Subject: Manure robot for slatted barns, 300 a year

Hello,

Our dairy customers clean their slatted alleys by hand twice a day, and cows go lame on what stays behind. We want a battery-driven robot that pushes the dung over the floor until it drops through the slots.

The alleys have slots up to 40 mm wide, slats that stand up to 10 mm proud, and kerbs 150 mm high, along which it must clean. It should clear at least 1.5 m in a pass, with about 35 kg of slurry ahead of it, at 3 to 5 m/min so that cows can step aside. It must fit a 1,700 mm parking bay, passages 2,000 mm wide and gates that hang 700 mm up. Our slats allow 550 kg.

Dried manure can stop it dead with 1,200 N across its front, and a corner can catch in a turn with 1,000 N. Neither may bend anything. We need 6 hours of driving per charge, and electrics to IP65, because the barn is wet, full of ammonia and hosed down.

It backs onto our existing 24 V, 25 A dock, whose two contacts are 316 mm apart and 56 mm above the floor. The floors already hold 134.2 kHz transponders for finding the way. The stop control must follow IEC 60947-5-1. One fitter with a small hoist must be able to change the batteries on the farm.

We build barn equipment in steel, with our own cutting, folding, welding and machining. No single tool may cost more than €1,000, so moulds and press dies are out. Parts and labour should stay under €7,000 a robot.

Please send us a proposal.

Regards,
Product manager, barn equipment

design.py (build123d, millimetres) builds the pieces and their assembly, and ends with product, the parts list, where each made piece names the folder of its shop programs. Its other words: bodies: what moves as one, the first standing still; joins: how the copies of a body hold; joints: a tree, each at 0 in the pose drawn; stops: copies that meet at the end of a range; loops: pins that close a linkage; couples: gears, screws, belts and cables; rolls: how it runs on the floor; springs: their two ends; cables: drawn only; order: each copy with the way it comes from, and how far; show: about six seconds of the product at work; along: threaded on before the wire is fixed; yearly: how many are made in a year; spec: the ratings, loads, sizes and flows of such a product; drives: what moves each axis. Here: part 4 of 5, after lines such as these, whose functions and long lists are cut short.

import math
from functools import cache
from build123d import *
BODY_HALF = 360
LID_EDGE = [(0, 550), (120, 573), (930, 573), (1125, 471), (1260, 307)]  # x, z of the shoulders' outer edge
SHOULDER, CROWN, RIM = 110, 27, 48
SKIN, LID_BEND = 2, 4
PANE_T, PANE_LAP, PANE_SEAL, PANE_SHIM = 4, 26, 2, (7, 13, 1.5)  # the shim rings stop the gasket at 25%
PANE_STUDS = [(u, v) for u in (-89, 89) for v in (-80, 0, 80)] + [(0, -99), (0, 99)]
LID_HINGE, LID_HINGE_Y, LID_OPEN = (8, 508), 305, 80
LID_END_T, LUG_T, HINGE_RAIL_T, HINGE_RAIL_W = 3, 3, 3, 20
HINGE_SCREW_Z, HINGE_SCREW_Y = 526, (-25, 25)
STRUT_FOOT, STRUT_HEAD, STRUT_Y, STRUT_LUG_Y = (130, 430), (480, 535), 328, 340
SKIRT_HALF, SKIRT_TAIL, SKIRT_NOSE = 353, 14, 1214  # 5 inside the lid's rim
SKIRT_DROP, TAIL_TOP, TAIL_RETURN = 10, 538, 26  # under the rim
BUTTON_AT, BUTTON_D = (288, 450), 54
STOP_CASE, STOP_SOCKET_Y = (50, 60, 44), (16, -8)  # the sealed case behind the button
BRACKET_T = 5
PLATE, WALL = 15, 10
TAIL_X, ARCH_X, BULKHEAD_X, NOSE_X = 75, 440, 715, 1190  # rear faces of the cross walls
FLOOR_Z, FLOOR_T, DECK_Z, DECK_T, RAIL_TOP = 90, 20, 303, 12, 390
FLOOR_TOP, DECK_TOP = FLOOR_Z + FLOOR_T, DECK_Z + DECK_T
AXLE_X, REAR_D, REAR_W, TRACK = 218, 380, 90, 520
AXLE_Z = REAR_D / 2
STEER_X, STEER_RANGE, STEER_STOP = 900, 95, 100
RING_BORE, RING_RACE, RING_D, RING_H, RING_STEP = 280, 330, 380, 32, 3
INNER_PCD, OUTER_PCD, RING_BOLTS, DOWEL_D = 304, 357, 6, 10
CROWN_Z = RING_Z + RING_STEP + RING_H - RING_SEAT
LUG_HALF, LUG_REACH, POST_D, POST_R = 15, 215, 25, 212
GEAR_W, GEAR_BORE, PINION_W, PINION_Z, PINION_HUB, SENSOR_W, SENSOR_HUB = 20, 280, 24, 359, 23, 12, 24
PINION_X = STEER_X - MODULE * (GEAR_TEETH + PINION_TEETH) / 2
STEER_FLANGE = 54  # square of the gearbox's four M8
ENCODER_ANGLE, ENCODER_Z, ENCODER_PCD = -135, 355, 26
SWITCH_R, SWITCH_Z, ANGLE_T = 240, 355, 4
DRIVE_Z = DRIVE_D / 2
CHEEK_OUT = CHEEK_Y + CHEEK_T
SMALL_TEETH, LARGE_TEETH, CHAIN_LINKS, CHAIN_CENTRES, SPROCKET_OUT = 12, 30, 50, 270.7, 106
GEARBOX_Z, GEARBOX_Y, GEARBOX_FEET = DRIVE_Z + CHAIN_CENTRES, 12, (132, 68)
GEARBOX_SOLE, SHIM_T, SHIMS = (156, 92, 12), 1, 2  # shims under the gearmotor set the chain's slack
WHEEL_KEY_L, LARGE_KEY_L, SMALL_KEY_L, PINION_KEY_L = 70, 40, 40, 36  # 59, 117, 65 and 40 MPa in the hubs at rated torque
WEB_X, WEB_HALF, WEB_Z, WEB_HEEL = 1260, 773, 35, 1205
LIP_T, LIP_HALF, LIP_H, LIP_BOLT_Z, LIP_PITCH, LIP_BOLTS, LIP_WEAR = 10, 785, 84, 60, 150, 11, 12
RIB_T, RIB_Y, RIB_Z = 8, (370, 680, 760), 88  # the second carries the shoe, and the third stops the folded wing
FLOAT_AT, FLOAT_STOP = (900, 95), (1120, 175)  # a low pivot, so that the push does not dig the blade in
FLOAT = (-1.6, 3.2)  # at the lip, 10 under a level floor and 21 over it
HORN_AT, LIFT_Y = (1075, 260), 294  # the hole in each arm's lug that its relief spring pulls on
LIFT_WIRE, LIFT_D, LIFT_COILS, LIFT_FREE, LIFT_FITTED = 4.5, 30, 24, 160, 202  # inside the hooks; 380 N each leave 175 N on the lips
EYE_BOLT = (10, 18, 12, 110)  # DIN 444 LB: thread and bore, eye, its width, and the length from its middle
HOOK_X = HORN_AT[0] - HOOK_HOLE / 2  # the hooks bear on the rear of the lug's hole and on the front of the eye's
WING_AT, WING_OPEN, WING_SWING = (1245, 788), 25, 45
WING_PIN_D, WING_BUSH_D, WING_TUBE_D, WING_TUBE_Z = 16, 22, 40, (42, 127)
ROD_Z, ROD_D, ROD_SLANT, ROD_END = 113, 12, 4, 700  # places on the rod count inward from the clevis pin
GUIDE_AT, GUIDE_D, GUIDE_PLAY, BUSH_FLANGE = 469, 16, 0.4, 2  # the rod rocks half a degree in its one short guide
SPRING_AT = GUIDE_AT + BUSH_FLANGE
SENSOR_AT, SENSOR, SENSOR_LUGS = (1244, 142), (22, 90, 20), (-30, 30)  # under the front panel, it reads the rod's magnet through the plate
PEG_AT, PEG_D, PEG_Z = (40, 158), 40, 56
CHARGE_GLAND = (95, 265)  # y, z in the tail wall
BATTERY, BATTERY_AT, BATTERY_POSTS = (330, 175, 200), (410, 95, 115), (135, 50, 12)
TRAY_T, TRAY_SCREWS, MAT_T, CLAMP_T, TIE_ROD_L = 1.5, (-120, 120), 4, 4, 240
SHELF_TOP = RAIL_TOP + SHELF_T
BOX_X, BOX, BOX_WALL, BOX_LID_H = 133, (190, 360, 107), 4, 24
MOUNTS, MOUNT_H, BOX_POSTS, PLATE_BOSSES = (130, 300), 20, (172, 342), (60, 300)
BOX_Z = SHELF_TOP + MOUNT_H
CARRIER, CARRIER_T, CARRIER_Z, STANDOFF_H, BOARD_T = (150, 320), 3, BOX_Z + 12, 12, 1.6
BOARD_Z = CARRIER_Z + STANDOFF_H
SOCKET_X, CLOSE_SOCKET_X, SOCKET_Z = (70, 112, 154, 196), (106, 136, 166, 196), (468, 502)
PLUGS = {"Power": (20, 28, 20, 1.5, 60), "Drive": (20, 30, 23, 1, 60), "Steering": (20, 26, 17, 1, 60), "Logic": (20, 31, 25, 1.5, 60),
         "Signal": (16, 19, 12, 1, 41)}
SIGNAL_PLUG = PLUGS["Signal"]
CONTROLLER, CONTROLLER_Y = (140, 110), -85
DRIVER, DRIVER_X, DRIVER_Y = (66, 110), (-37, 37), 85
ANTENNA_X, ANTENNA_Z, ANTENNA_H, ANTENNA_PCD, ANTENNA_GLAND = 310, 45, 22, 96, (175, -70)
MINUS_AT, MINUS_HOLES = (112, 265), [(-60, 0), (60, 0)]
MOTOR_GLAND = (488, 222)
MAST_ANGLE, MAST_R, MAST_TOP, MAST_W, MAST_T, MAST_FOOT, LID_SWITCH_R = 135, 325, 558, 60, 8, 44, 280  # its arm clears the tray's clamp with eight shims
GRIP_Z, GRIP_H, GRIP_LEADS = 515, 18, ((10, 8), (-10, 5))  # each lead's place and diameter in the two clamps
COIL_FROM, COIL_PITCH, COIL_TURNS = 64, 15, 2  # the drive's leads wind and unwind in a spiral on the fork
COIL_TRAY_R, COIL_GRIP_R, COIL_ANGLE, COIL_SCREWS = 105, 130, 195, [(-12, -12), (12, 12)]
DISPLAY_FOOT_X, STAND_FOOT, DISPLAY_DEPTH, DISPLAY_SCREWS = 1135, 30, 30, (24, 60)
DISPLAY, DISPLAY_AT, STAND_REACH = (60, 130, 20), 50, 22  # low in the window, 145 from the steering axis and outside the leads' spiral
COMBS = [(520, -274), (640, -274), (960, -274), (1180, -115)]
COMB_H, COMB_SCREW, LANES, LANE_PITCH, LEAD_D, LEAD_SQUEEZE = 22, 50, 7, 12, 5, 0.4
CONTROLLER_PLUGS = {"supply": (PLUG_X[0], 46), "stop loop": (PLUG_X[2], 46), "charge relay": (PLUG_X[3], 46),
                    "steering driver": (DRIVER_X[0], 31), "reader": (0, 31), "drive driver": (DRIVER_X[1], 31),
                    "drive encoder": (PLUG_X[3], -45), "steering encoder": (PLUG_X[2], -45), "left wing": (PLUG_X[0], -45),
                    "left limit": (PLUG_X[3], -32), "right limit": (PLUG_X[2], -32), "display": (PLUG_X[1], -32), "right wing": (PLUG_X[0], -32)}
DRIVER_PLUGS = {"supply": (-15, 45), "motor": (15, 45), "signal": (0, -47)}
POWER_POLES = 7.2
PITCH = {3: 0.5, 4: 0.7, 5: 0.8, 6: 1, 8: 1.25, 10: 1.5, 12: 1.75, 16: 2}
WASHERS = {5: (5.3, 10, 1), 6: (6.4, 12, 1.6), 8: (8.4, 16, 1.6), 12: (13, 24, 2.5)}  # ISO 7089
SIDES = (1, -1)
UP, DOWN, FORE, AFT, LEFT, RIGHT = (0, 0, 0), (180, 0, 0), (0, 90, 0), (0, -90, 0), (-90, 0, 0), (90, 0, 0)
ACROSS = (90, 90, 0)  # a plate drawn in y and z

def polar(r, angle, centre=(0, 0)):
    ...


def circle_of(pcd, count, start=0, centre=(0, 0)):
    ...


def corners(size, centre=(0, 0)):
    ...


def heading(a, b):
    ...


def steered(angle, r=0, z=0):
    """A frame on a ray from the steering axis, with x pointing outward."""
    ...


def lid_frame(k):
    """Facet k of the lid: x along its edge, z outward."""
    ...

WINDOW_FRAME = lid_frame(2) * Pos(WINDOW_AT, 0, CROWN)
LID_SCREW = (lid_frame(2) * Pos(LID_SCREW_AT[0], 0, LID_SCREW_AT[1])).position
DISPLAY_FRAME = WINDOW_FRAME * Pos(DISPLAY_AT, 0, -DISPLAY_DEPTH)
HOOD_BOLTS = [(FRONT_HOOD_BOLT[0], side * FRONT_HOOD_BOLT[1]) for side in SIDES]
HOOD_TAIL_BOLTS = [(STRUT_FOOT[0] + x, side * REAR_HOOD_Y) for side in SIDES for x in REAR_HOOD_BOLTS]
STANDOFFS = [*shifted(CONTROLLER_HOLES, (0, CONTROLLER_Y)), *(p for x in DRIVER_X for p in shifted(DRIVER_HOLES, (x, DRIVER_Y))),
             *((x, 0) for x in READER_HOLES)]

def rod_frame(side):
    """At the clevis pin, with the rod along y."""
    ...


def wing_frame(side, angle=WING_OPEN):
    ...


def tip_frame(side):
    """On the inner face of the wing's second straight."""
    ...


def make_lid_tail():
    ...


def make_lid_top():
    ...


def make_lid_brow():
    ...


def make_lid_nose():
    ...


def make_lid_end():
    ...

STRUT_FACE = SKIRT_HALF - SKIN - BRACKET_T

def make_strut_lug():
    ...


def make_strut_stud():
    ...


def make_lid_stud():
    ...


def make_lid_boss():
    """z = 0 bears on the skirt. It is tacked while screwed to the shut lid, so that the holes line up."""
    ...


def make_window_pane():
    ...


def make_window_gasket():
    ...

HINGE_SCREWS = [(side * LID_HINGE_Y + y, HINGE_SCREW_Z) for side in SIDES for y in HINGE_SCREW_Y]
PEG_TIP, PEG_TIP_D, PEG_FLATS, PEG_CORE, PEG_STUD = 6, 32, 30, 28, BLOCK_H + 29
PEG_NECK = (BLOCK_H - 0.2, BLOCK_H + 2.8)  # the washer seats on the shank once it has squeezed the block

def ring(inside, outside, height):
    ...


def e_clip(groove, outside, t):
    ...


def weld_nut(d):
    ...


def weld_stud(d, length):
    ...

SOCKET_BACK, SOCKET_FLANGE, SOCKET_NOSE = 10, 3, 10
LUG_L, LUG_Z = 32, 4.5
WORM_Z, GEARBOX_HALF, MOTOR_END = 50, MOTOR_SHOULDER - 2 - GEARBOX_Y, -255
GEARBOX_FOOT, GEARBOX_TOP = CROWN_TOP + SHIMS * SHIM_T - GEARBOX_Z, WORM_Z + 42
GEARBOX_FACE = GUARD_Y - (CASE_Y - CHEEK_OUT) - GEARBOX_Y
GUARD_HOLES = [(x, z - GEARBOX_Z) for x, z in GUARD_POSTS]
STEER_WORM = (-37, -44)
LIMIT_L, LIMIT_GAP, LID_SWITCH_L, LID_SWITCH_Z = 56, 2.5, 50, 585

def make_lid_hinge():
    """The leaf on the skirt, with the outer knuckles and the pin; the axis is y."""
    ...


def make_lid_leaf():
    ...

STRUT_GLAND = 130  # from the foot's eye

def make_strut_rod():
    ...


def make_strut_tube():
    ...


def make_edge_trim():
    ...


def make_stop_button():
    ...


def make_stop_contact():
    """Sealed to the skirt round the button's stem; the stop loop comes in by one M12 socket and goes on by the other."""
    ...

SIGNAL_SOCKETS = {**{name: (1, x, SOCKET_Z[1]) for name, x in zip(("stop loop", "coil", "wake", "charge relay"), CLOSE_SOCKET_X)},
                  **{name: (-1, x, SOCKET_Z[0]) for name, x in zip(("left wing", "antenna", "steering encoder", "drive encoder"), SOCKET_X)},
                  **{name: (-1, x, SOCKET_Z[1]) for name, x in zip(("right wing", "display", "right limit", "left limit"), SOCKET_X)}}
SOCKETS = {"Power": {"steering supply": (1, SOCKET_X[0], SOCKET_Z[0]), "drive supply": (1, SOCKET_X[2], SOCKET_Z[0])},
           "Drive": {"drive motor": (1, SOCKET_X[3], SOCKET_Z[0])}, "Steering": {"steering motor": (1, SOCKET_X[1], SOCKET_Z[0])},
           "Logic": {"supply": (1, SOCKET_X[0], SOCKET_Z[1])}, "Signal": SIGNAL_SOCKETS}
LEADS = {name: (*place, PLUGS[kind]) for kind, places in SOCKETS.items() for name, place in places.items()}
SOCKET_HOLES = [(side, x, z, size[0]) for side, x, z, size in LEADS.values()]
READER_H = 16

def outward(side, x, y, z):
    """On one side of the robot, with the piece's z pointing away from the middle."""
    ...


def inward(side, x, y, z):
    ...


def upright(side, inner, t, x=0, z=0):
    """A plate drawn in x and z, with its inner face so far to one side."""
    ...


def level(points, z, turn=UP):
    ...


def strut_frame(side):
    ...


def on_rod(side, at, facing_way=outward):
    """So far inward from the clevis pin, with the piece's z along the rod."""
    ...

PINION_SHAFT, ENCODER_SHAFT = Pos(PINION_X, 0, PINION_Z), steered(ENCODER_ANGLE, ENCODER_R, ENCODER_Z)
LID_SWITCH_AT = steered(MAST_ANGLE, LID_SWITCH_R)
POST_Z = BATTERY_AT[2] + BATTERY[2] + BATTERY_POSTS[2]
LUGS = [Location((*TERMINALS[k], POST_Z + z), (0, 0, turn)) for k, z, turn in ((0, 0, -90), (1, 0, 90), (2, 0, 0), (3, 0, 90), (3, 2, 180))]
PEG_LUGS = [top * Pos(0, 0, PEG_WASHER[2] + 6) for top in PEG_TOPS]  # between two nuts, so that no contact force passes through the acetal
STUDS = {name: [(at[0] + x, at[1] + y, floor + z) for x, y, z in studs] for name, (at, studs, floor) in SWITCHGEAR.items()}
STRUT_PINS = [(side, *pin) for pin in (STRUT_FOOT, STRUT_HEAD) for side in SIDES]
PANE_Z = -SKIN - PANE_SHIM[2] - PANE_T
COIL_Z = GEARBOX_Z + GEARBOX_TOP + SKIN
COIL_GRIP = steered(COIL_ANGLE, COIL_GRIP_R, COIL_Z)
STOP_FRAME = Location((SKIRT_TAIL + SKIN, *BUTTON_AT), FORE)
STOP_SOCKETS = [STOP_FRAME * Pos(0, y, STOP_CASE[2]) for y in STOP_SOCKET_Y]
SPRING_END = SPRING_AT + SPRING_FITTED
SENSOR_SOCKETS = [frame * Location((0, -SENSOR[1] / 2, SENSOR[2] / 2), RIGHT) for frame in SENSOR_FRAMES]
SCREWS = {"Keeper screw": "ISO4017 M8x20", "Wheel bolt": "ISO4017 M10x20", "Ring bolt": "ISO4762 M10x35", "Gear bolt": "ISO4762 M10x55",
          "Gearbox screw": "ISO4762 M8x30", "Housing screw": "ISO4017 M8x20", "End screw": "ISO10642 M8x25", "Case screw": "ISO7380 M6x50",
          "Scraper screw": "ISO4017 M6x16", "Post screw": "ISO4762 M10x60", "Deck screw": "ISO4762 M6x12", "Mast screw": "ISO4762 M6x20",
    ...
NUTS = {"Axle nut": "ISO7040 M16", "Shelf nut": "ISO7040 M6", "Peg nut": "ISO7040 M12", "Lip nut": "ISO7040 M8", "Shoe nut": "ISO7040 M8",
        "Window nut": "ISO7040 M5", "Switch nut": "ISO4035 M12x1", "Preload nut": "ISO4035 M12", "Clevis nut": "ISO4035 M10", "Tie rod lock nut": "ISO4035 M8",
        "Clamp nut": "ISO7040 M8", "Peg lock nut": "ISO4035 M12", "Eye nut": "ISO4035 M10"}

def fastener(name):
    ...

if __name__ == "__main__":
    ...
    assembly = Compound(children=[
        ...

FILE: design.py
        *level(HOOD_TAIL_BOLTS, RAIL_TOP, DOWN) * weld_nut(8),  # Hood nut
        *(level(HOOD_BOLTS, DECK_TOP + BRACKET_T) + level(HOOD_TAIL_BOLTS, SHELF_TOP + BRACKET_T)) * fastener("Hood screw"),  # Hood screw
        *level([((LID_EDGE[1][0] + LID_EDGE[2][0]) / 2, s * (SKIRT_HALF - SKIN / 2)) for s in SIDES], LID_EDGE[1][1] - SKIRT_DROP) * make_edge_trim(),  # Edge trim
        *[outward(s, LID_SCREW.X, SKIRT_HALF, LID_SCREW.Z) for s in SIDES] * make_lid_boss(),  # Lid boss
        Location((SKIRT_TAIL, *BUTTON_AT), AFT) * make_stop_button(),  # Stop button-1
        STOP_FRAME * make_stop_contact(),  # Stop contact-1
        Location((0, 0, 0), ACROSS) * make_lid_end(),  # Lid end-1
        lid_frame(0) * make_lid_tail(),  # Lid tail-1
        lid_frame(1) * make_lid_top(),  # Lid top-1
        lid_frame(2) * make_lid_brow(),  # Lid brow-1
        lid_frame(3) * make_lid_nose(),  # Lid nose-1
        *[WINDOW_FRAME * place for place in level(PANE_STUDS, -SKIN, DOWN)] * weld_stud(5, 15),  # Window stud
        WINDOW_FRAME * Pos(0, 0, PANE_Z + PANE_T) * make_window_gasket(),  # Window gasket-1
        *[WINDOW_FRAME * place for place in level(PANE_STUDS, -SKIN, DOWN)] * ring(*PANE_SHIM),  # Window shim
        WINDOW_FRAME * Pos(0, 0, PANE_Z) * make_window_pane(),  # Window pane-1
        *[WINDOW_FRAME * place for place in level(PANE_STUDS, PANE_Z, DOWN)] * ring(*WASHERS[5]),  # Window washer
        *[WINDOW_FRAME * place for place in level(PANE_STUDS, PANE_Z - 1, DOWN)] * fastener("Window nut"),  # Window nut
        LID_SWITCH_AT * Location((0, 0, LID_EDGE[1][1] + CROWN - SKIN), DOWN) * ring(0, 20, 5),  # Lid magnet-1
        *level([(LID_HINGE[0], s * LID_HINGE_Y) for s in SIDES], LID_HINGE[1]) * make_lid_hinge(),  # Lid hinge
        *level([(LID_HINGE[0], s * LID_HINGE_Y) for s in SIDES], LID_HINGE[1]) * make_lid_leaf(),  # Lid leaf
        *[Location((SKIRT_TAIL + SKIN + HINGE_RAIL_T, y, z), FORE) for y, z in HINGE_SCREWS] * fastener("Hinge screw"),  # Hinge screw
        *[upright(s, STRUT_LUG_Y, LUG_T, *STRUT_HEAD) for s in SIDES] * make_strut_lug(),  # Strut lug
        *[inward(s, STRUT_FOOT[0], STRUT_FACE, STRUT_FOOT[1]) for s in SIDES] * make_strut_stud(),  # Strut stud
        *[inward(s, STRUT_HEAD[0], STRUT_LUG_Y, STRUT_HEAD[1]) for s in SIDES] * make_lid_stud(),  # Lid stud
        *[inward(s, x, STRUT_Y - 5.35, z) * Rot(0, 0, 180) for s, x, z in STRUT_PINS] * e_clip(6, 12, 0.7),  # Strut clip
        *[strut_frame(s) for s in SIDES] * make_strut_rod(),  # Strut rod
        *[strut_frame(s) for s in SIDES] * make_strut_tube(),  # Strut tube
        *[outward(s, LID_SCREW.X, BODY_HALF, LID_SCREW.Z) for s in SIDES] * fastener("Lid screw"),  # Lid screw
    ])


# Cables

def lay(body, d, *points):
    """The waypoints of a cable that runs straight between the points and turns at over three diameters' radius."""
    points = [Vector(p) for p in points]
    ways = [(b - a).normalized() for a, b in zip(points, points[1:])]
    marks = [(points[0], ways[0])]
    for corner, before, after in zip(points[1:], ways, ways[1:]):
        back = max(3.3 * d * math.tan(math.radians(before.get_angle(after) / 2)), d)
        marks += [(corner - before * back, before), (corner + after * back, after)]
    marks.append((points[-1], ways[-1]))
    marks = [mark for mark, after in zip(marks, marks[1:]) if (after[0] - mark[0]).length > 1.5] + marks[-1:]
    return [[body, [round(v, 1) for v in p], [round(v, 3) for v in way]] for p, way in marks]


def cable(d, colour, *points, then=None):
    """A cable on the chassis; then: the body that it goes on to, and its points there."""
    return {"d": d, "finish": f"{colour} rubber", "through": lay("chassis", d, *points) + (lay(then[0], d, *then[1:]) if then else [])}


def spot(frame, x, y, z):
    return tuple((frame * Pos(x, y, z)).position)


def above(point, z):
    return point[0], point[1], z


def controller_plug(name, pole=0):
    x, y = CONTROLLER_PLUGS[name]
    return BOX_X + x + pole * POWER_POLES / 2, CONTROLLER_Y + y, BOARD_Z + BOARD_T


def driver_plug(k, name, pole=0):
    x, y = DRIVER_PLUGS[name]
    return BOX_X + DRIVER_X[k] + x + pole * POWER_POLES / 2, DRIVER_Y + y, BOARD_Z + BOARD_T


def barrel(lug, beyond=0):
    return spot(lug, LUG_L + beyond, 0, LUG_Z)


def arch(a, b, z):
    return a, above(a, z), above(b, z), b


def to_socket(start, name, pole=0):
    """Inside the box: up from a board, and across to the back of a socket, whose upper pole is plus."""
    side, x, z, _ = LEADS[name]
    back, z = BOX[1] / 2 - SOCKET_BACK, z - 3 * pole
    return start, above(start, z), (x, side * (back - 8), z), (x, side * back, z)


def from_plug(name, y, pole=0):
    """Outside the box: from the tail of a plug straight on as far as y."""
    side, x, z, (*_, reach) = LEADS[name]
    return (x, side * (BOX[1] / 2 + reach), z - 3 * pole), (x, y, z - 3 * pole)


def onto(point, z):
    return above(point, z), point


LANE_Z = DECK_TOP + LEAD_D / 2


def lane_y(k, comb=0):
    return COMBS[comb][1] + LANE_PITCH * ((LANES - 1) / 2 - k)


def down_lane(name, k, x):
    """A sensor's lead from its plug, down to the deck and through the combs as far as x."""
    y = lane_y(k)
    return *from_plug(name, y), (300, y, SIGNAL_SOCKETS[name][2]), (445, y, LANE_Z + 14), (492, y, LANE_Z), (x, y, LANE_Z)


def to_limit(side):
    return [spot(steered(side * STEER_STOP, r), 0, 0, SWITCH_Z) for r in (312, LUG_REACH + LIMIT_GAP + LIMIT_L)]


def to_wing(name, k, side):
    tail, edge, over = spot(SENSOR_SOCKETS[side < 0], 0, 0, SIGNAL_PLUG[-1]), NOSE_X + WALL + 16, lane_y(k, -1)
    return cable(5, "grey", *down_lane(name, k, 990), (1075, lane_y(k) + 60, LANE_Z), (1105, over - 28, LANE_Z), (1150, over, LANE_Z),
                 (edge, over, LANE_Z), (edge, over, 285),
                 then=("blade", (edge + 30, over + 20, 186 - 8 * side), (edge + 65, side * 25 - 30, 215), (tail[0], side * 25, 215), (tail[0], side * 25, tail[2]), tail))


def coiled(y, d):
    """From the steering axis out onto the tray, round in a loose spiral that winds and unwinds as the fork turns, and into the tray's clamp."""
    z, first, flare = COIL_Z + d / 2, COIL_FROM + 0.35 * y, (0.2, 0.5, 0.85, 1)
    radii = [first + COIL_PITCH * k / 8 for k in range(8 * COIL_TURNS + 1 - len(flare))]
    radii += [radii[-1] + f * (COIL_GRIP_R + y - radii[-1]) for f in flare]
    points = [polar(r, COIL_ANGLE + 45 * k, (STEER_X, 0)) for k, r in enumerate(radii)]
    ways = [COIL_ANGLE + 90, *(heading(a, b) for a, b in zip(points, points[2:])), COIL_ANGLE + 90]
    marks = [["fork", spot(steered(MAST_ANGLE), 3.3 * d, -y / 2, z), (*polar(1, MAST_ANGLE), 0)],
             *(["fork", (*p, z), (*polar(1, way), 0)] for p, way in zip(points, ways))]
    return [[body, [round(v, 1) for v in p], [round(v, 3) for v in way]] for body, p, way in marks]


def to_fork(colour, lead, start, low, high, *end):
    """Up the mast, through its clamp, down the grommet on the steering axis, round the tray, and on to the motor."""
    y, d = lead
    x, near = MAST_T + d / 2, -y / 2
    run = cable(d, colour, *start, spot(MAST, x, y, low), spot(MAST, x, y, high), spot(MAST, -80, y, high), spot(MAST, -MAST_R, near, high),
                spot(MAST, -MAST_R, near, MAST_TOP - MAST_T))
    run["through"] += coiled(y, d) + lay("fork", d, spot(COIL_GRIP, y, PLATE, d / 2), spot(COIL_GRIP, y, COIL_TRAY_R - 10, d / 2), *end)
    return run


MAST = steered(MAST_ANGLE, MAST_R)
LOW, HIGH = SOCKET_Z
STOP_IN, STOP_OUT = (spot(frame, 0, 0, SIGNAL_PLUG[-1]) for frame in STOP_SOCKETS)
MOTOR_Z = GEARBOX_Z + WORM_Z
A1, A2, COIL_IN, COIL_OUT = STUDS["Contactor"]
UNSWITCHED, SWITCHED, WAKE_IN, WAKE_OUT = STUDS["Isolator"]
FROM_PEG, TO_BATTERY, *RELAY_COIL = STUDS["Charge relay"]
FUSE, WAKE_FUSE, MINUS = STUDS["Main fuse"], STUDS["Wake fuse"], STUDS["Minus bar"]
POLES = (("red", -1), ("black", 1))

# Rails. 24 V, 110 Ah: two blocks in series -> 40 A fuse -> isolator -> contactor stud A1, and the minus bar back to the battery, all in 10 mm2.
#   Each board has its own pair of 4 mm2 wires, one wire to a cup of its XT60, and its own fuse. The minus of each goes to a stud of the bar.
#   Drive rail, 24 V, 13 A rated and 30 A peak: contactor A2 -> each driver board's J1.
#   Logic rail, 24 V, 2 A: A1 -> controller J1, or the wake-up core through a diode when the battery is flat; 5 V, 1 A from the controller's converter.
#   Reader, display and limit switches hang on a switched branch, which the controller drops when the battery falls to 22 V.
#   Charge rail, 24 V, 25 A: left peg -> fused relay -> the isolator's battery side; right peg -> battery minus.
#   Wake-up core, 24 V, 2 A: the relay's peg stud -> 3 A fuse beside it -> the isolator's auxiliary contact -> controller J3, which also senses the dock by it.
#   With the isolator off neither battery nor dock reaches the contactor or the box, and the charge relay falls open.
# Drive motor, 8.6 A, 20 A peak: driver board (23 A limit, 25 A fuse), J2, down the steering axis. Its encoder: controller J7, the same way.
# Steering motor, 4.7 A, 10 A peak: steering board (9.2 A limit, which is 215 N m at the fork; 7.5 A fuse), J2, through the deck.
#   Its encoder: J8, six cores, RS-422. Limit switches: J10, J11.
# Both worms lock themselves, and the drivers short the motors to brake: no brake coils, and no fan.
# Wing sensors: J9, J13. Display and radio: J12. Reader: J5, and its antenna on the reader's socket.
# Charge relay's coil, 0.13 A: J3's 24 V -> red core -> the coil's two studs -> black core -> J3's switch.
# Stop circuit: J2 -> the stop button's two contacts -> lid switch -> contactor coil -> its own lead back to J2's switch; any of them cuts the drive rail.
# The coil's lead has a second core, from the coil's live end: it takes the freewheel diode and tells J2 whether the loop is shut.
# The drive's driver reports whether its rail is live, so that a stuck contactor shows.
# Every outside lead ends in a keyed plug on the box, which is wired and shut on the bench. Two plugs on the stop button free the hood.
# A lead of several cores is drawn as one cable that ends in the middle of its plug, and the ring lugs under the boots are left out
CABLES = [
    cable(7, "black", barrel(LUGS[0]), barrel(LUGS[0], 30), above(barrel(LUGS[0], 70), POST_Z + 20), above(barrel(LUGS[1], 70), POST_Z + 20),
          barrel(LUGS[1], 30), barrel(LUGS[1])),
    cable(7, "red", barrel(LUGS[2]), barrel(LUGS[2], 20), (375, 150, 390), *onto(FUSE[0], 390)),
    cable(7, "red", *arch(FUSE[1], UNSWITCHED, 388)),
    cable(7, "red", *arch(SWITCHED, A1, 424)),
    cable(7, "black", MINUS[2], above(MINUS[2], 448), (MINUS[2][0] + 50, 215, 448), (275, 215, 448), (275, 40, 410), (275, -50, POST_Z + LUG_Z), barrel(LUGS[3])),
    cable(5, "red", *from_plug("drive supply", 277, -1), (380, 277, LOW + 3), *onto(A2, 435)),
    cable(5, "red", *from_plug("steering supply", 295, -1), (380, 295, LOW + 3), *onto(A2, 445)),
    cable(5, "red", *from_plug("supply", 303, -1), (330, 303, HIGH + 3), *onto(A1, 455)),
    cable(5, "black", *from_plug("steering supply", MINUS_AT[1], 1), MINUS[0]),
    cable(5, "black", *from_plug("supply", MINUS_AT[1] - 8, 1), *onto(MINUS[1], 450)),
    cable(5, "black", *from_plug("drive supply", MINUS_AT[1], 1), MINUS[3]),
    *(cable(4, colour, *to_socket(driver_plug(k, "supply", pole), f"{name} supply", pole)) for k, name in enumerate(("steering", "drive")) for colour, pole in POLES),
    *(cable(4, colour, *to_socket(controller_plug("supply", pole), "supply", pole)) for colour, pole in POLES),
    *(cable(6, "orange", *to_socket(driver_plug(k, "motor"), f"{name} motor")) for k, name in enumerate(("steering", "drive"))),
    *(cable(4, "grey", *to_socket(controller_plug(name), name)) for name in SIGNAL_SOCKETS if name in CONTROLLER_PLUGS),
    cable(4, "yellow", *to_socket(controller_plug("stop loop", 1), "coil")),
    cable(4, "red", *to_socket(controller_plug("charge relay", -1), "wake")),
    cable(4, "black", *to_socket((BOX_X - 11, 0, BOARD_Z + READER_H), "antenna")),
    cable(5, "grey", *arch(controller_plug("steering driver"), driver_plug(0, "signal"), 478)),
    cable(5, "grey", *arch(controller_plug("drive driver"), driver_plug(1, "signal"), 478)),
    cable(4, "grey", *arch(controller_plug("reader"), (BOX_X, 0, BOARD_Z + READER_H), 478)),
    to_fork("orange", GRIP_LEADS[0], (*from_plug("drive motor", 268), (300, 268, LOW), (570, 200, LOW)), LOW, 582,
            (STEER_X - 135, -135, MOTOR_Z - 6), (STEER_X - 135, GEARBOX_Y - 63, MOTOR_Z - 6)),
    to_fork("grey", GRIP_LEADS[1], (*down_lane("drive encoder", 0, 596), (596, 190, LANE_Z), spot(MAST, 16, 40, LANE_Z), spot(MAST, 16, 40, 380)), 450, 572,
            spot(COIL_GRIP, GRIP_LEADS[1][0], COIL_TRAY_R - 10, -31), (STEER_X + MOTOR_END - 15, -70, MOTOR_Z), (STEER_X + MOTOR_END - 15, GEARBOX_Y - 28, MOTOR_Z)),
    cable(8, "orange", *from_plug("steering motor", 286), (260, 286, LOW), (330, 286, 430), (400, 240, 410), (*MOTOR_GLAND, 410),
          (*MOTOR_GLAND, DECK_Z + STEER_WORM[1]), (PINION_X + STEER_WORM[0] - 32, MOTOR_GLAND[1], DECK_Z + STEER_WORM[1])),
    cable(5, "grey", *down_lane("left limit", 1, 603), (603, 110, LANE_Z), (700, 165, LANE_Z), (775, 307, LANE_Z), *to_limit(1)),
    cable(5, "grey", *down_lane("steering encoder", 2, 750), spot(ENCODER_SHAFT, 0, 60, -20), spot(ENCODER_SHAFT, 0, 26, -20)),
    cable(5, "grey", *down_lane("right limit", 3, 760), *to_limit(-1)),
    cable(5, "grey", *down_lane("display", 4, 990), (1070, lane_y(4) + 62, LANE_Z), (1085, -150, LANE_Z), (1152, -56, LANE_Z),
          (1152, -56, 420), spot(DISPLAY_FRAME, DISPLAY[0] / 2 + 28, -56, 6), spot(DISPLAY_FRAME, DISPLAY[0] / 2, -56, 6)),
    to_wing("left wing", 5, 1),
    to_wing("right wing", 6, -1),
    cable(5, "black", *from_plug("antenna", lane_y(4)), (262, lane_y(4), LOW), (262, lane_y(4), 415), (262, ANTENNA_GLAND[1], 415), (262, ANTENNA_GLAND[1], 360),
          (*ANTENNA_GLAND, 360), (*ANTENNA_GLAND, ANTENNA_Z + 11), (215, 0, ANTENNA_Z + 11), (ANTENNA_X - 60, 0, ANTENNA_Z + 11)),
    cable(5, "yellow", *from_plug("stop loop", 272), (140, 308, 490), (140, 308, STOP_IN[2]), STOP_IN),
    cable(4, "yellow", STOP_OUT, (170, *STOP_OUT[1:]), (240, 305, 445), (420, 315, 445), (640, 315, 480), spot(LID_SWITCH_AT, 12, -50, 520),
          spot(LID_SWITCH_AT, 0, -2, 520), spot(LID_SWITCH_AT, 0, -2, LID_SWITCH_Z - LID_SWITCH_L)),
    cable(4, "yellow", spot(LID_SWITCH_AT, 0, 2, LID_SWITCH_Z - LID_SWITCH_L), spot(LID_SWITCH_AT, 0, 2, 520), spot(LID_SWITCH_AT, 20, 60, 520), *onto(COIL_IN, 450)),
    cable(5, "yellow", *from_plug("coil", 262), (400, 262, HIGH), *onto(COIL_OUT, 460)),
    *(cable(4, colour, *from_plug("charge relay", 238, pole), (x, 238, HIGH - 3 * pole), (x, 238, 460), (x, stud[1], 460), (x, stud[1], 365), *onto(stud, 365))
      for (colour, pole), x, stud in zip(POLES, (261, 255), RELAY_COIL)),
    cable(6, "red", barrel(PEG_LUGS[0]), barrel(PEG_LUGS[0], PEG_AT[1] - LUG_L - CHARGE_GLAND[0]), (PEG_AT[0], *CHARGE_GLAND), *onto(FROM_PEG, CHARGE_GLAND[1])),
    cable(6, "red", TO_BATTERY, above(TO_BATTERY, 362), (300, TO_BATTERY[1], 362), (400, 120, 440), *onto(UNSWITCHED, 440)),
    cable(6, "red", *arch(FROM_PEG, WAKE_FUSE[0], 215)),
    cable(5, "red", *onto(WAKE_FUSE[1], 375)[::-1], (300, 60, 375), (400, 100, 452), *onto(WAKE_IN, 452)),
    cable(5, "red", *from_plug("wake", 250), (480, 250, HIGH), *onto(WAKE_OUT, 490)),
    cable(6, "black", barrel(PEG_LUGS[1]), barrel(PEG_LUGS[1], PEG_AT[1] - LUG_L - CHARGE_GLAND[0]), (PEG_AT[0], -CHARGE_GLAND[0], CHARGE_GLAND[1]),
          (128, -CHARGE_GLAND[0], CHARGE_GLAND[1]), (165, -145, 260), barrel(LUGS[4], 50), barrel(LUGS[4])),
]


# The product

def made(names, material, finish):
    return {name: {"folder": name.lower().replace(" ", "_"), "material": material, "finish": finish} for name in names.split(", ")}


def bought(name, finish, grams=None, threads=(), material=None):
    entry = {"bought": name, "finish": finish, "grams": grams, "threads": list(threads), "material": material}
    return {word: value for word, value in entry.items() if value}


def thread(d, start, way, length, male=False, pitch=None):
    return {"male": male, "d": d, "pitch": pitch or PITCH[d], "from": list(start), "to": [a + length * w for a, w in zip(start, way)]}


def copies(name, *numbers):
    return [f"{name}-{n}" for n in numbers]


def span(name, first, last):
    return copies(name, *range(first, last + 1))


def put(names, way=None, travel=60):
    names = [names] if isinstance(names, str) else names
    return {"put": names, "from": list(way), "travel": travel} if way else {"put": names}


def path(names, *moves):
    return {"put": [names] if isinstance(names, str) else names, "path": [list(move) for move in moves]}


def stretched(name):
    return {"put": [name], "in_place": "opened"}


def group(name, *steps):
    return {"group": name, "steps": list(steps)}


def joined(how, first, *others):
    return [[first, other, how] for other in others]


def hinge(name, on, at, axis, **more):
    return {"name": name, "type": "hinge", "on": on, "moves": more.pop("moves", name), "at": list(at), "axis": list(axis), **more}


X, Y, Z, BACK, TO_RIGHT, BELOW = (1, 0, 0), (0, 1, 0), (0, 0, 1), (-1, 0, 0), (0, -1, 0), (0, 0, -1)
HANDS = [(1, 1, "left"), (2, -1, "right")]  # a copy's number, its side, and the side's name
STAINLESS, GREEN, ZINC, BLACK = "stainless steel", "#1f8f68 paint", "zinc steel", "black plastic"
SLEWING_RING = "four-point slewing ring bearing 280 x 380 x 35, sealed, bore and outside toleranced for centring"
DRIVE_MOTOR = ("geared DC motor 24 V 165 W 3000 rpm, planetary and worm 280:1, self-locking at rest, 78 N m, shaft 25 x 50, with freewheel release lever "
               "and incremental encoder, IP65")
STEERING_MOTOR = "geared DC motor 24 V 90 W 3000 rpm, worm 250:1, self-locking, 30 N m, with thermal cut-out, IP65"
ENCODER = "absolute multiturn encoder 36 mm, 5 V, SSI, IP67"
REAR_WHEEL, DRIVE_WHEEL = "solid rubber wheel 380 x 90 on a steel rim, 4 holes on PCD 100", "treaded solid rubber drive wheel 300 x 120, bore 35 with keyway"
LID_BUTT, GAS_SPRING = "stainless butt hinge 80 mm", "stainless gas spring 8/18, 400 N, 186 stroke, with friction hold"
CLEVIS_JOINT = "stainless clevis joint DIN 71751 10x40, with pin and clip"
ENCLOSURE = "polycarbonate enclosure 360 x 190 x 131 with gasket and brass inserts, IP66"
CONNECTORS = [*((kind, f"keyed 2-pole M{PLUGS[kind][2]} connector, coding {coding}, {amps} A for 4 mm2, IP68", 20, PLUGS[kind])
                for kind, coding, amps in (("Power", "A", 30), ("Drive", "B", 30), ("Steering", "C", 20), ("Logic", "D", 30))),
              ("Signal", "keyed M12 connector 4 A, IP67", 10, SIGNAL_PLUG)]
PATCHED = ("End screw", "Pin screw", "Set screw", "Wheel bolt", "Ring bolt", "Gear bolt", "Gearbox screw", "Housing screw", "Keeper screw", "Arm bolt",
           "Wing screw", "Panel screw")

PIECES = {
    **made("Floor plate, Rear rail, Tail wall, Arch wall, Bulkhead, Side plate, Nose wall, Deck, Spring anchor, Fork crown, Fork cheek, Blade arm, Arm foot",
           "structural steel S355", GREEN),
    **made("Rear hub, Bearing housing", "mild steel S235", "black paint"),
    **made("Stop post, Hub spacer", "mild steel S235", ZINC),
    **made("Pivot pin, Arm lug, Skirt boss", "stainless steel 304", GREEN),

    **made("Steering gear, Steering pinion, Wheel sprocket, Motor sprocket", "steel C45", ZINC),
    **made("Rear axle, Axle washer, Drive shaft, Shaft sleeve, Shaft washer, End washer, Case spacer, Wing pin, Wing rod, Magnet sleeve, Contact peg",
           "stainless steel 303", STAINLESS),
    **made("Axle keeper, Chain shim, Chain case, Case rim, Case dome, Chain guard, Coil tray, Tyre scraper, Switch bracket, Encoder bracket, Cable mast, "
           "Display stand, Shelf, Mudguard, Battery tray, Battery clamp, Blade top, Blade web, Blade rib, Guide lug, Arm pad, Wing stop, Blade strip, "
           "Front panel, Panel pad, Wing plate, Wing tube, Wing lever, Wing strip, Tip strip, Wing spring, Relief spring, Skirt tail, Hinge rail, Skirt side, "
           "Front hood bracket, Left hood bracket, Right hood bracket, Lid end, Lid tail, Lid top, Lid brow, Lid nose, Lid boss, Strut lug, Strut stud, "
           "Lid stud", "stainless steel 304", STAINLESS),
    **made("Hub cap, Bearing cap, Encoder pinion, Cable comb, Mast clamp, Contact block, Antenna spacer, Arm bush, Wing bush, Rod guide", "acetal (POM)",
           BLACK),
    **made("Peg sleeve", "acetal (POM)", "#3f7f62 plastic"),
    **made("Blade lip, Wing lip, Tip lip", "rubber NR", "black rubber"),
    **made("Case gasket", "rubber NBR", "black rubber"),
    **made("Window gasket, Battery mat", "rubber EPDM", "black rubber"),
    **made("Wear shoe", "wear steel 450 HB", "black paint"),
    **made("Window pane", "PC", "#b4b9c6 plastic"),
    **made("Board carrier", "aluminium 5052-H32", "aluminium"),
    **made("Controller board, Driver board", "FR4", "green plastic"),
    **made("Steering board", "FR4", "blue plastic"),
    **{name: bought(size + " stainless" + ", with locking patch" * (name in PATCHED), STAINLESS) for name, size in (SCREWS | NUTS).items()},
    "Tie rod": bought(f"threaded rod DIN 976 M8 x {TIE_ROD_L} A2", STAINLESS, threads=[thread(8, (0, 0, 0), Z, TIE_ROD_L, True)]),
    "Window shim": bought("shim ring DIN 988 7 x 13 x 1.5 A2", STAINLESS),
    "Terminal cap": bought("grease-filled battery terminal cap", "black rubber", 8, material="rubber EPDM"),
    "Stud boot": bought("grease-filled insulating boot for an M6 stud", "black rubber", 2, material="rubber EPDM"),
    "Peg boot": bought("grease-filled insulating boot for an M12 stud", "black rubber", 16, material="rubber EPDM"),
    "Contact washer": bought("serrated conical contact washer NF E 25-511 M12 A4", STAINLESS, 4),
    "Lifting eye": bought("lifting eye bolt DIN 580 M12 A2", STAINLESS, 180, [thread(12, (0, 0, 0), BELOW, 20.5, True)]),
    "Eye bolt": bought(f"eye bolt DIN 444 LB M10x{EYE_BOLT[3]} A2", STAINLESS, 75, [thread(10, (0, 0, -20), BELOW, EYE_BOLT[3] - 20, True)]),
    "Grease nipple": bought("grease nipple DIN 71412 A M8 A2", STAINLESS, 4, [thread(8, (0, 0, 0), BELOW, 5.5, True)]),
    "Drain plug": bought("screw plug DIN 910 M12x1.5 A4, with captive sealing ring", STAINLESS, 22, [thread(12, (0, 0, 0), BELOW, 10.5, True, 1.5)]),
    "Drain nut": bought("hexagon weld nut DIN 929 M12x1.5 A2", STAINLESS, 14, [thread(12, (0, 0, 0), Z, 9.6, pitch=1.5)], "stainless steel 304"),
    "Case seal": bought("clip-on lip seal profile for 2 to 3 mm sheet, NBR, 240 long", "black rubber", material="rubber NBR"),
    "Rubber heel": bought(f"rubber buffer {WING_TUBE_D} x {WEB_Z}, one stainless M10 insert, with locking patch", "black rubber", 70,
                          [thread(10, (0, 0, WEB_Z), BELOW, 10)]),
    "Hub cap ring": bought("O-ring 48 x 2 NBR", "black rubber", material="rubber NBR"),
    "Bearing cap ring": bought("O-ring 68 x 2 NBR", "black rubber", material="rubber NBR"),
    **{f"{name} washer": bought(f"ISO7089 M{d} stainless", STAINLESS) for name, d in (("Window", 5), ("Small", 6), ("Block", 8), ("Spring", 12))},
    "Peg washer": bought("large washer ISO 7093 M12 A4", STAINLESS, 22),
    "Strut clip": bought("DIN6799 6 stainless", STAINLESS), "Gear dowel": bought(f"spring pin ISO 8752 {DOWEL_D}x30", STAINLESS),
    "Standoff": bought(f"STANDOFF M3x{STANDOFF_H}", ZINC), "Lid magnet": bought("MAGNET 20x5", "nickel"),
    "Power gland": bought("GLAND M16", "grey plastic"), "Signal gland": bought("GLAND M12", "grey plastic"),
    **{f"{name} socket": bought(f"{what}, panel socket", BLACK, grams, [thread(wall, (0, 0, 0), BELOW, SOCKET_BACK, True, 1.5),
                                                                       thread(coupling, (0, 0, SOCKET_FLANGE), Z, SOCKET_NOSE, True, pitch)])
       for name, what, grams, (wall, _, coupling, pitch, _) in CONNECTORS},
    **{f"{name} plug": bought(f"{what}, cable plug with screw terminals", BLACK, 2 * grams, [thread(coupling, (0, 0, SOCKET_FLANGE + 1), Z, SOCKET_NOSE - 1, pitch=pitch)])
       for name, what, grams, (_, _, coupling, pitch, _) in CONNECTORS},
    "Hub bearing inner": bought("BEARING 6205 2RS", "steel"), "Hub bearing outer": bought("BEARING 6205 2RS", "steel"),
    "Shaft bearing inner": bought("deep groove ball bearing 6207 2RS", "steel", 90),
    "Shaft bearing outer": bought("deep groove ball bearing 6207 2RS", "steel", 200),
    "Hub seal": bought("radial shaft seal 35x52x7 double lip", "black rubber", 15, material="rubber NBR"),
    "Shaft seal": bought("radial shaft seal 42x62x7 double lip", "black rubber", 20, material="rubber NBR"),
    "Wheel key": bought(f"parallel key DIN 6885 A 10x8x{WHEEL_KEY_L}", "steel"), "Sprocket key": bought(f"parallel key DIN 6885 A 10x8x{LARGE_KEY_L}", "steel"),
    "Motor key": bought(f"parallel key DIN 6885 A 8x7x{SMALL_KEY_L}", "steel"), "Pinion key": bought(f"parallel key DIN 6885 A 6x6x{PINION_KEY_L}", "steel"),
    "Rear tyre": bought(REAR_WHEEL, "black rubber", 4400, material="rubber NR"),
    "Rear rim": bought(REAR_WHEEL, "black paint", 5100, material="mild steel S235"),
    "Drive tyre": bought(DRIVE_WHEEL, "black rubber", 3700, material="rubber NR"),
    "Drive rim": bought(DRIVE_WHEEL, "dark grey paint", 10000, material="cast iron"),
    "Slewing outer": bought(SLEWING_RING, "steel", 6500, [thread(10, (*p, 0), Z, RING_H) for p in circle_of(OUTER_PCD, RING_BOLTS, 30)]),
    "Slewing inner": bought(SLEWING_RING, "steel", 5900, [thread(10, (*p, RING_STEP), Z, RING_H) for p in circle_of(INNER_PCD, RING_BOLTS)]),
    "Drive gearmotor": bought(DRIVE_MOTOR, "#2c4f8a paint", 8200, [*(thread(6, (x, GEARBOX_FACE, z), TO_RIGHT, 12) for x, z in GUARD_HOLES),
                                                                   *(thread(6, (x, y - GEARBOX_Y, GEARBOX_TOP), BELOW, 12) for x, y in COIL_SCREWS)]),
    "Drive output": bought(DRIVE_MOTOR, "steel", 400, [thread(8, (0, 0, SPROCKET_OUT - 0.5), BELOW, 22)]),
    "Drive encoder": bought(DRIVE_MOTOR, BLACK, 120),
    "Steering gearmotor": bought(STEERING_MOTOR, "#2c4f8a paint", 4800, [thread(8, (*p, 0), BELOW, 20) for p in corners((STEER_FLANGE, STEER_FLANGE))]),
    "Steering output": bought(STEERING_MOTOR, "steel", 500, [thread(8, (0, 0, PINION_W - 0.5), BELOW, 22)]),
    "Steering encoder": bought(ENCODER, "aluminium", 110, [thread(3, (*p, 0), BELOW, 7) for p in circle_of(ENCODER_PCD, 3, 60)]),
    "Encoder shaft": bought(ENCODER, STAINLESS, 12),
    "Chain": bought(f"roller chain ISO 606 12B-1, {CHAIN_LINKS} links", "blackened steel", 1100),
    "Limit switch": bought("inductive proximity switch M12, 24 V, IP68", "nickel", 45, [thread(12, (0, 0, 0), Z, LIMIT_L - 4, True, 1)]),
    "Lid switch": bought("magnetic safety switch M12, 24 V 1 A, IP68", "red plastic", 30, [thread(12, (0, 0, 0), Z, LID_SWITCH_L - 4, True, 1)]),
    "Wing sensor": bought("contactless magnetic linear position sensor 50 mm, 5 V, analogue output, IP69K", BLACK, 70,
                          [thread(12, (0, -SENSOR[1] / 2 - SOCKET_FLANGE, SENSOR[2] / 2), TO_RIGHT, SOCKET_NOSE, True, 1)]),
    "Rod magnet": bought("plastic-coated ring magnet 24 x 16 x 5", BLACK, 9),
    "Clevis": bought(CLEVIS_JOINT, STAINLESS, 115, [thread(10, (0, 0, 0), Z, 20)]), "Clevis pin": bought(CLEVIS_JOINT, STAINLESS, 18),
    "Clevis clip": bought(CLEVIS_JOINT, STAINLESS, 1),
    "Mast grommet": bought("grommet 22 x 28 x 8", "black rubber", material="rubber EPDM"),
    "Battery": bought("sealed lead-acid traction battery 12 V 110 Ah", "dark grey plastic", 33000,
                      [thread(8, (s * BATTERY_POSTS[0], BATTERY_POSTS[1], BATTERY[2] + BATTERY_POSTS[2]), BELOW, 14) for s in SIDES]),
    "Lifting strap": bought("polypropylene lifting strap 50 x 2, 0.8 m long, with a sewn eye at each end, rated 50 kg", "yellow plastic", 80),
    "Battery lug": bought("crimp ring lug 10 mm2 M8", "tin", 8, material="copper"), "Peg lug": bought("crimp ring lug 6 mm2 M12", "tin", 9, material="copper"),
    "Main fuse": bought("bolt-down fuse 40 A 32 V in a sealed holder, IP67", BLACK, 70),
    "Wake fuse": bought("bolt-down self-resetting fuse 3 A 32 V in a sealed holder, IP67", BLACK, 50),
    "Isolator": bought("sealed battery isolator switch 100 A 32 V with a 10 A auxiliary contact, IP67", "red plastic", 200),
    "Contactor": bought("sealed DC contactor 80 A, coil 24 V 7 W with suppressor, IP67", BLACK, 350),
    "Minus bar": bought("insulated busbar 100 A with four M6 studs", BLACK, 110),
    "Charge relay": bought("sealed power relay 50 A with 30 A fuse, coil 24 V 3 W, IP67", BLACK, 160),
    "Rubber mount": bought("rubber buffer 25 x 20, two M6 studs", "black rubber", 25,
                           [thread(6, (0, 0, 0), BELOW, 12, True), thread(6, (0, 0, MOUNT_H), Z, 8, True)]),
    "Control box": bought(ENCLOSURE, "light grey plastic", 900, [
        *(thread(4, (*p, CARRIER_Z - BOX_Z), BELOW, 8) for p in corners(PLATE_BOSSES)), *(thread(6, (*p, 0), Z, 9) for p in corners(MOUNTS)),
        *(thread(4, (*p, BOX[2]), BELOW, 14) for p in corners(BOX_POSTS)),
        *(thread(d, (x - BOX_X, side * BOX[1] / 2, z - BOX_Z), (0, -side, 0), BOX_WALL, pitch=1.5) for side, x, z, d in SOCKET_HOLES)], "PC"),
    "Box lid": bought("cover with gasket for the IP66 enclosure 360 x 190", "light grey plastic", 430, material="PC"),
    "Tag reader": bought("transponder reader module 134.2 kHz, 24 V 3 W", "blue plastic", 60),
    "Tag antenna": bought("potted transponder antenna coil 120 mm, IP68", BLACK, 380),
    "Display": bought("display module with radio modem, 24 V 3 W, IP65", BLACK, 170, [thread(4, (*p, 0), Z, 8) for p in corners(DISPLAY_SCREWS)]),
    "Stop button": bought("emergency stop mushroom head 22 mm, key release, IP66", "#7d8a7c plastic", 60, [thread(22, (0, 0, 0), BELOW, 16, True, 1.5)]),
    "Stop contact": bought("sealed stop switch case with gasket, two positively opening contacts in series, 24 V 3 A, two M12 sockets, IP67", "yellow plastic",
                           130, [thread(22, (0, 0, 0), Z, 16, pitch=1.5),
                                 *(thread(12, (0, y, STOP_CASE[2] + SOCKET_FLANGE), Z, SOCKET_NOSE, True, 1) for y in STOP_SOCKET_Y)]),
    "Lid hinge": bought(LID_BUTT, STAINLESS, 95, [thread(5, (SKIRT_TAIL - LID_HINGE[0], y, HINGE_SCREW_Z - LID_HINGE[1]), BACK, 6) for y in HINGE_SCREW_Y],
                        "stainless steel 304"),
    "Lid leaf": bought(LID_BUTT, STAINLESS, 55, material="stainless steel 304"),
    "Strut rod": bought(GAS_SPRING, STAINLESS, 130), "Strut tube": bought(GAS_SPRING, STAINLESS, 160),
    "Edge trim": bought("clip-on edge trim for 2 mm sheet, 770 long", "black rubber", material="rubber EPDM"),
    **dict.fromkeys(("Hood nut", "Nipple nut"), bought("hexagon weld nut DIN 929 M8 A2", STAINLESS, 5, [thread(8, (0, 0, 0), Z, 6.4)], "stainless steel 304")),
    "Side nut": bought("hexagon weld nut DIN 929 M6 A2", STAINLESS, 3, [thread(6, (0, 0, 0), Z, 4.8)], "stainless steel 304"),
    "Window stud": bought("weld stud ISO 13918 PT M5x15 A2", STAINLESS, 2, [thread(5, (0, 0, 1), Z, 14, True)], "stainless steel 304"),
}
PIECES["Contact peg"]["threads"] = [thread(12, (0, 0, PEG_NECK[1]), Z, PEG_STUD - PEG_NECK[1], True)]

RIBS = span("Blade rib", 1, 2 * len(RIB_Y))
BODIES = {
    "chassis": ["Deck-1"],
    "fork": ["Slewing inner-1", "Fork crown-1", "Steering gear-1", "Drive gearmotor-1", "Drive encoder-1", "Bearing cap-1", "Bearing cap ring-1", "Chain-1",
             "Case gasket-1", "Chain case-1", "Case dome-1", "Chain guard-1", "Nipple nut-1", "Grease nipple-1", "Tyre scraper-1",
             "Case seal-1", "Drain nut-1", "Drain plug-1", "Coil tray-1", *copies("Tray screw", 3, 4), "Mast clamp-2", "Small washer-13", "Comb screw-10", "Shelf nut-11",
             *(c for name in ("Fork cheek", "Gear dowel", "Bearing housing", "Shaft bearing outer", "Shaft seal", "Case rim", "Scraper screw") for c in copies(name, 1, 2)),
             *span("Gear bolt", 1, RING_BOLTS), *span("Chain shim", 1, 2 * SHIMS), *span("Gearbox screw", 1, 4), *span("Housing screw", 1, 8),
             *span("Case spacer", 1, 5), *span("Case screw", 1, 5)],
    "drive wheel": ["Drive rim-1", "Drive tyre-1", "Drive shaft-1", "Wheel key-1", "Shaft sleeve-1", "Sprocket key-1", "Wheel sprocket-1",
                    *(c for name in ("Shaft bearing inner", "Shaft washer", "End screw") for c in copies(name, 1, 2))],
    "drive output": ["Drive output-1", "Motor key-1", "Motor sprocket-1", "End washer-1", "End screw-3"],
    "steering pinion": ["Steering output-1", "Pinion key-1", "Steering pinion-1", "End washer-2", "End screw-4"],
    "encoder pinion": ["Encoder shaft-1", "Encoder pinion-1", "Set screw-1"],
    "blade": ["Blade top-1", "Blade web-1", "Blade lip-1", "Blade strip-1", "Front panel-1", *span("Arm bolt", 1, 8), *span("Lip bolt", 1, LIP_BOLTS),
              *span("Lip nut", 1, LIP_BOLTS),
              *(c for name in ("Blade arm", "Arm foot", "Arm bush", "Arm lug", "Relief spring", "Arm pad", "Guide lug", "Rod guide", "Wing stop", "Wear shoe",
                               "Panel pad", "Wing pin", "Rubber heel", "Wing spring", "Wing sensor") for c in copies(name, 1, 2)),
              *span("Signal plug", len(SIGNAL_SOCKETS) + 1, len(SIGNAL_SOCKETS) + 2), *RIBS,
              *(c for name in ("Shoe bolt", "Shoe nut", "Panel screw", "Sensor screw") for c in span(name, 1, 4))],
    "lid": ["Lid end-1", "Lid tail-1", "Lid top-1", "Lid brow-1", "Lid nose-1", "Window gasket-1", "Window pane-1", "Lid magnet-1", *copies("Lid leaf", 1, 2),
            *copies("Strut lug", 1, 2), *copies("Lid stud", 1, 2), *copies("Strut clip", 3, 4),
            *(c for name in ("Window stud", "Window shim", "Window washer", "Window nut") for c in span(name, 1, len(PANE_STUDS)))],
}

# Arc welds: MAG on the painted steel, TIG on the stainless, 309L filler where stainless pins, bosses and lugs meet the painted steel.
JOINS = [
    *joined("weld", "Floor plate-1", "Tail wall-1", "Bulkhead-1"), *joined("weld", "Deck-1", "Bulkhead-1", "Nose wall-1"),
    *joined("weld", "Blade top-1", "Blade web-1"),
    *joined("weld", "Lid tail-1", "Lid end-1", "Lid top-1"), *joined("weld", "Lid brow-1", "Lid top-1", "Lid nose-1", *span("Window stud", 1, len(PANE_STUDS))),
    *(join for plate in ("Blade top-1", "Blade web-1") for join in joined("weld", plate, *RIBS, *copies("Guide lug", 1, 2))),
    *joined("weld", "Chain case-1", *copies("Case rim", 1, 2), "Case dome-1", "Drain nut-1"), *joined("weld", *copies("Case rim", 1, 2)),
    *joined("weld", "Chain guard-1", "Nipple nut-1"), *joined("clamp", "Chain case-1", "Case seal-1"),
    *joined("weld", "Skirt tail-1", "Hinge rail-1"), *joined("weld", "Shelf-1", *span("Hood nut", 1, 4)),
    *([f"Battery-{battery}", f"Terminal cap-{n}", "clamp"] for n, battery in enumerate((1, 2, 1, 2), 1)),
    *joined("press", "Board carrier-1", *span("Standoff", 1, len(STANDOFFS))), *joined("press", "Fork crown-1", *copies("Gear dowel", 1, 2)),
    *joined("press", "Bearing housing-2", "Bearing cap-1"), *joined("glue", "Lid top-1", "Lid magnet-1"),
    *joined("glue", "Battery tray-1", *span("Battery mat", 1, 4)),
    *([f"Battery-{n}", f"Lifting strap-{n}", "glue"] for n in (1, 2)),
    *([pin, f"Strut clip-{n}", "snap"] for n, pin in enumerate(copies("Strut stud", 1, 2) + copies("Lid stud", 1, 2), 1)),
    *([f"{name}-1", f"Stud boot-{n}", "clamp"] for n, name in enumerate((name for name, tops in STUDS.items() for _ in tops), 1)),
]
JOINTS = [
    hinge("steering", "chassis", (STEER_X, 0, CROWN_Z), Z, moves="fork", range=[-STEER_RANGE, STEER_RANGE]),
    hinge("drive wheel", "fork", (STEER_X, 0, DRIVE_Z), Y),
    hinge("drive output", "fork", (STEER_X, CHEEK_OUT, GEARBOX_Z), Y),
    hinge("steering pinion", "chassis", (PINION_X, 0, DECK_Z), Z),
    hinge("encoder pinion", "chassis", ENCODER_SHAFT.position, Z),
    hinge("blade float", "chassis", (FLOAT_AT[0], 0, FLOAT_AT[1]), TO_RIGHT, moves="blade", range=list(FLOAT)),
    hinge("lid", "chassis", (LID_HINGE[0], 0, LID_HINGE[1]), TO_RIGHT, range=[0, LID_OPEN], after={f"{hand} lid screw": 18 * 360 for _, _, hand in HANDS},
          holds_by=["Strut rod-1", "Strut tube-1"]),
]
STOPS = [*({"joint": "blade float", "at": at, "between": ["Blade arm-1", "Pivot pin-2"]} for at in FLOAT),
         {"joint": "lid", "at": 0, "between": ["Lid top-1", "Edge trim-1"]}, {"joint": "lid", "at": LID_OPEN, "between": ["Strut rod-1", "Strut tube-1"]}]
REAR_BRACKETS = [f"{hand.title()} hood bracket-1" for _, _, hand in HANDS]
LOOPS, SPRINGS = [], []
for n, s, hand in HANDS:
    pair = (2 * n - 1, 2 * n)
    BODIES |= {
        f"{hand} wheel": [*(f"{name}-{n}" for name in ("Rear hub", "Hub seal", "Hub cap", "Hub cap ring", "Rear rim", "Rear tyre")),
                          *copies("Hub bearing outer", *pair), *span("Wheel bolt", 4 * n - 3, 4 * n)],
        f"{hand} wing": [*(f"Wing {name}-{n}" for name in ("plate", "tube", "lever", "lip", "strip")), *copies("Wing bush", *pair),
                         f"Tip lip-{n}", f"Tip strip-{n}", *span("Wing screw", 4 * n - 3, 4 * n)],
        f"{hand} rod": [*(f"{name}-{n}" for name in ("Wing rod", "Spring washer", "Clevis nut", "Clevis", "Clevis pin", "Clevis clip", "Magnet sleeve",
                                                   "Rod magnet")),
                        *copies("Preload nut", *pair)],
        f"{hand} strut rod": [f"Strut rod-{n}"], f"{hand} strut tube": [f"Strut tube-{n}"], f"{hand} lid screw": [f"Lid screw-{n}"],
    }
    JOINS += [
        *joined("weld", f"Rear rail-{n}", "Floor plate-1", "Tail wall-1", f"Arch wall-{n}"), *joined("weld", f"Arch wall-{n}", "Floor plate-1", "Deck-1"),
        *joined("weld", f"Side plate-{n}", "Floor plate-1", f"Arch wall-{n}", "Bulkhead-1", "Nose wall-1", "Deck-1", *copies("Pivot pin", *pair),
                *copies("Skirt boss", *pair)), *joined("weld", "Deck-1", f"Spring anchor-{n}"),
        *joined("weld", "Fork crown-1", f"Fork cheek-{n}"), *joined("weld", f"Blade arm-{n}", f"Arm foot-{n}", f"Arm lug-{n}"),
        *joined("weld", "Blade top-1", f"Arm pad-{n}", f"Wing stop-{n}"),
        *joined("weld", "Blade web-1", f"Wing stop-{n}"), *joined("weld", "Front panel-1", f"Panel pad-{n}"),
        *joined("weld", f"Wing tube-{n}", f"Wing plate-{n}", f"Wing lever-{n}"),
        *joined("weld", f"Skirt side-{n}", f"Front hood bracket-{n}", f"Lid boss-{n}"), *joined("weld", "Skirt tail-1", f"Side nut-{2 * n}"),
        *joined("weld", REAR_BRACKETS[n - 1], "Skirt tail-1", f"Strut stud-{n}", f"Side nut-{2 * n - 1}"),
        *joined("weld", f"Strut lug-{n}", "Lid top-1", f"Lid stud-{n}"), *joined("weld", "Lid end-1", f"Lid leaf-{n}"),
        *joined("press", f"Rear hub-{n}", *copies("Hub bearing outer", *pair), f"Hub seal-{n}", f"Hub cap-{n}"),
        *joined("press", f"Bearing housing-{n}", f"Shaft seal-{n}"), *joined("press", "Drive shaft-1", f"Shaft bearing inner-{n}"),
        *joined("press", f"Blade arm-{n}", f"Arm bush-{n}"), *joined("press", f"Wing tube-{n}", *copies("Wing bush", *pair)),
        *joined("press", f"Guide lug-{n}", f"Rod guide-{n}"),
        *joined("clamp", f"Peg washer-{n}", f"Peg boot-{n}"), *joined("clamp", f"Skirt side-{n}", f"Edge trim-{n}"),
        *joined("snap", f"Clevis pin-{n}", f"Clevis clip-{n}"), *joined("glue", f"Magnet sleeve-{n}", f"Rod magnet-{n}"),
    ]
    JOINTS += [
        hinge(f"{hand} wheel", "chassis", (AXLE_X, s * TRACK / 2, AXLE_Z), Y),
        hinge(f"{hand} wing", "blade", (WING_AT[0], s * WING_AT[1], ROD_Z), (0, 0, -s), range=[0, WING_SWING]),
        hinge(f"{hand} rod", f"{hand} wing", rod_frame(s).position, Z),
        hinge(f"{hand} strut rod", "chassis", (STRUT_FOOT[0], s * STRUT_Y, STRUT_FOOT[1]), TO_RIGHT),
        {"name": f"{hand} strut tube", "type": "slide", "on": f"{hand} strut rod", "moves": f"{hand} strut tube", "at": spot(strut_frame(s), 0, 0, STRUT_GLAND),
         "axis": list(strut_frame(s).z_axis.direction)},
        {"name": f"{hand} lid screw", "type": "screw", "on": "chassis", "moves": f"{hand} lid screw", "at": [LID_SCREW.X, s * SKIRT_HALF, LID_SCREW.Z],
         "axis": [0, s, 0], "pitch": PITCH[6], "range": [0, 18 * 360], "comes_out": True},
    ]
    STOPS += [{"joint": f"{hand} wing", "at": 0, "between": [f"Wing lever-{n}", f"Wing stop-{n}"]},
              {"joint": f"{hand} wing", "at": WING_SWING, "between": [f"Wing plate-{n}", RIBS[n * len(RIB_Y) - 1]]}]
    LOOPS += [{"between": [f"{hand} rod", "blade"], "type": "slot", "at": spot(on_rod(s, GUIDE_AT), 0, 0, RIB_T / 2), "axis": list(Z),
               "along": list(on_rod(s, 0).z_axis.direction)},
              {"between": [f"{hand} strut tube", "lid"], "at": [STRUT_HEAD[0], s * STRUT_Y, STRUT_HEAD[1]], "axis": list(Y)}]
    SPRINGS += [{"copy": f"Wing spring-{n}", "from": ["blade", list(on_rod(s, SPRING_AT).position)], "to": [f"{hand} rod", list(on_rod(s, SPRING_END).position)]},
                {"copy": f"Relief spring-{n}", "from": ["blade", [HOOK_X, s * LIFT_Y, HORN_AT[1]]], "to": ["chassis", [HOOK_X - LIFT_FITTED, s * LIFT_Y, HORN_AT[1]]]}]


def for_both(steps):
    """The steps for the left side and then for the right; each gets the copy's number and the ways out and in."""
    return [step for n, s, _ in HANDS for step in steps(n, (0, s, 0), (0, -s, 0))]


def rings(name, n):
    return [f"{name} inner-{n}", f"{name} outer-{n}"]


def way_of(frame, x, y, z):
    return [round(a - b, 4) for a, b in zip(spot(frame, x, y, z), frame.position)]


def on_walls(part):
    return [put(f"{kind} {part}-{n}", (0, side, 0), 25) for kind, places in SOCKETS.items() for n, (side, _, _) in enumerate(places.values(), 1)]


def wing_steps(n, out, into):
    """The nuts tension the spring last, once the clevis is pinned; they are let off before the pin is drawn."""
    s = out[1]
    along = lambda length: way_of(on_rod(s, 0, inward), 0, 0, length)
    inside = [way_of(frame(s), *into) for frame in (wing_frame, tip_frame)]
    return [put(copies("Shoe bolt", 2 * n - 1, 2 * n), into), put(copies("Shoe nut", 2 * n - 1, 2 * n), out, 30),
            put(f"Rod guide-{n}", along(1), 30), put(f"Wing spring-{n}", BACK),
            group(f"rod {n}", put(f"Wing rod-{n}"), put(f"Clevis nut-{n}", along(-1)), put(f"Clevis-{n}", along(-1))), put(f"@rod {n}", along(-1), 800),
            group(f"wing {n}", put(f"Wing tube-{n}"), put(f"Wing lever-{n}", Z), put(f"Wing plate-{n}", way_of(wing_frame(s), *out)),
                  put(f"Wing bush-{2 * n - 1}", BELOW), put(f"Wing bush-{2 * n}", Z),
                  *(step for k, name in enumerate(("Wing", "Tip")) for step in (
                      put(f"{name} lip-{n}", inside[k], 10), put(f"{name} strip-{n}", inside[k], 10),
                      put(span("Wing screw", 4 * n + 2 * k - 3, 4 * n + 2 * k - 2), inside[k], 25)))),
            put(f"@wing {n}", (*polar(1, s * 135), 0), 150), put(f"Wing pin-{n}", Z, 130), put(f"Rubber heel-{n}", BELOW),
            put(f"Clevis pin-{n}", BELOW, 40), put(f"Clevis clip-{n}", way_of(rod_frame(s), -1, 0, 0), 40),
            group(f"magnet {n}", put(f"Magnet sleeve-{n}"), put(f"Rod magnet-{n}", along(-1), 20)),
            *(path(name, along(66), (-80, 0, 0)) for name in (f"Spring washer-{n}", f"Preload nut-{2 * n - 1}", f"@magnet {n}", f"Preload nut-{2 * n}")),
            put(f"Wing sensor-{n}", Z), put(copies("Sensor screw", 2 * n - 1, 2 * n), Z), put(f"Signal plug-{len(SIGNAL_SOCKETS) + n}", into, 20)]


UNDER_WINDOW = way_of(WINDOW_FRAME, 0, 0, -1)
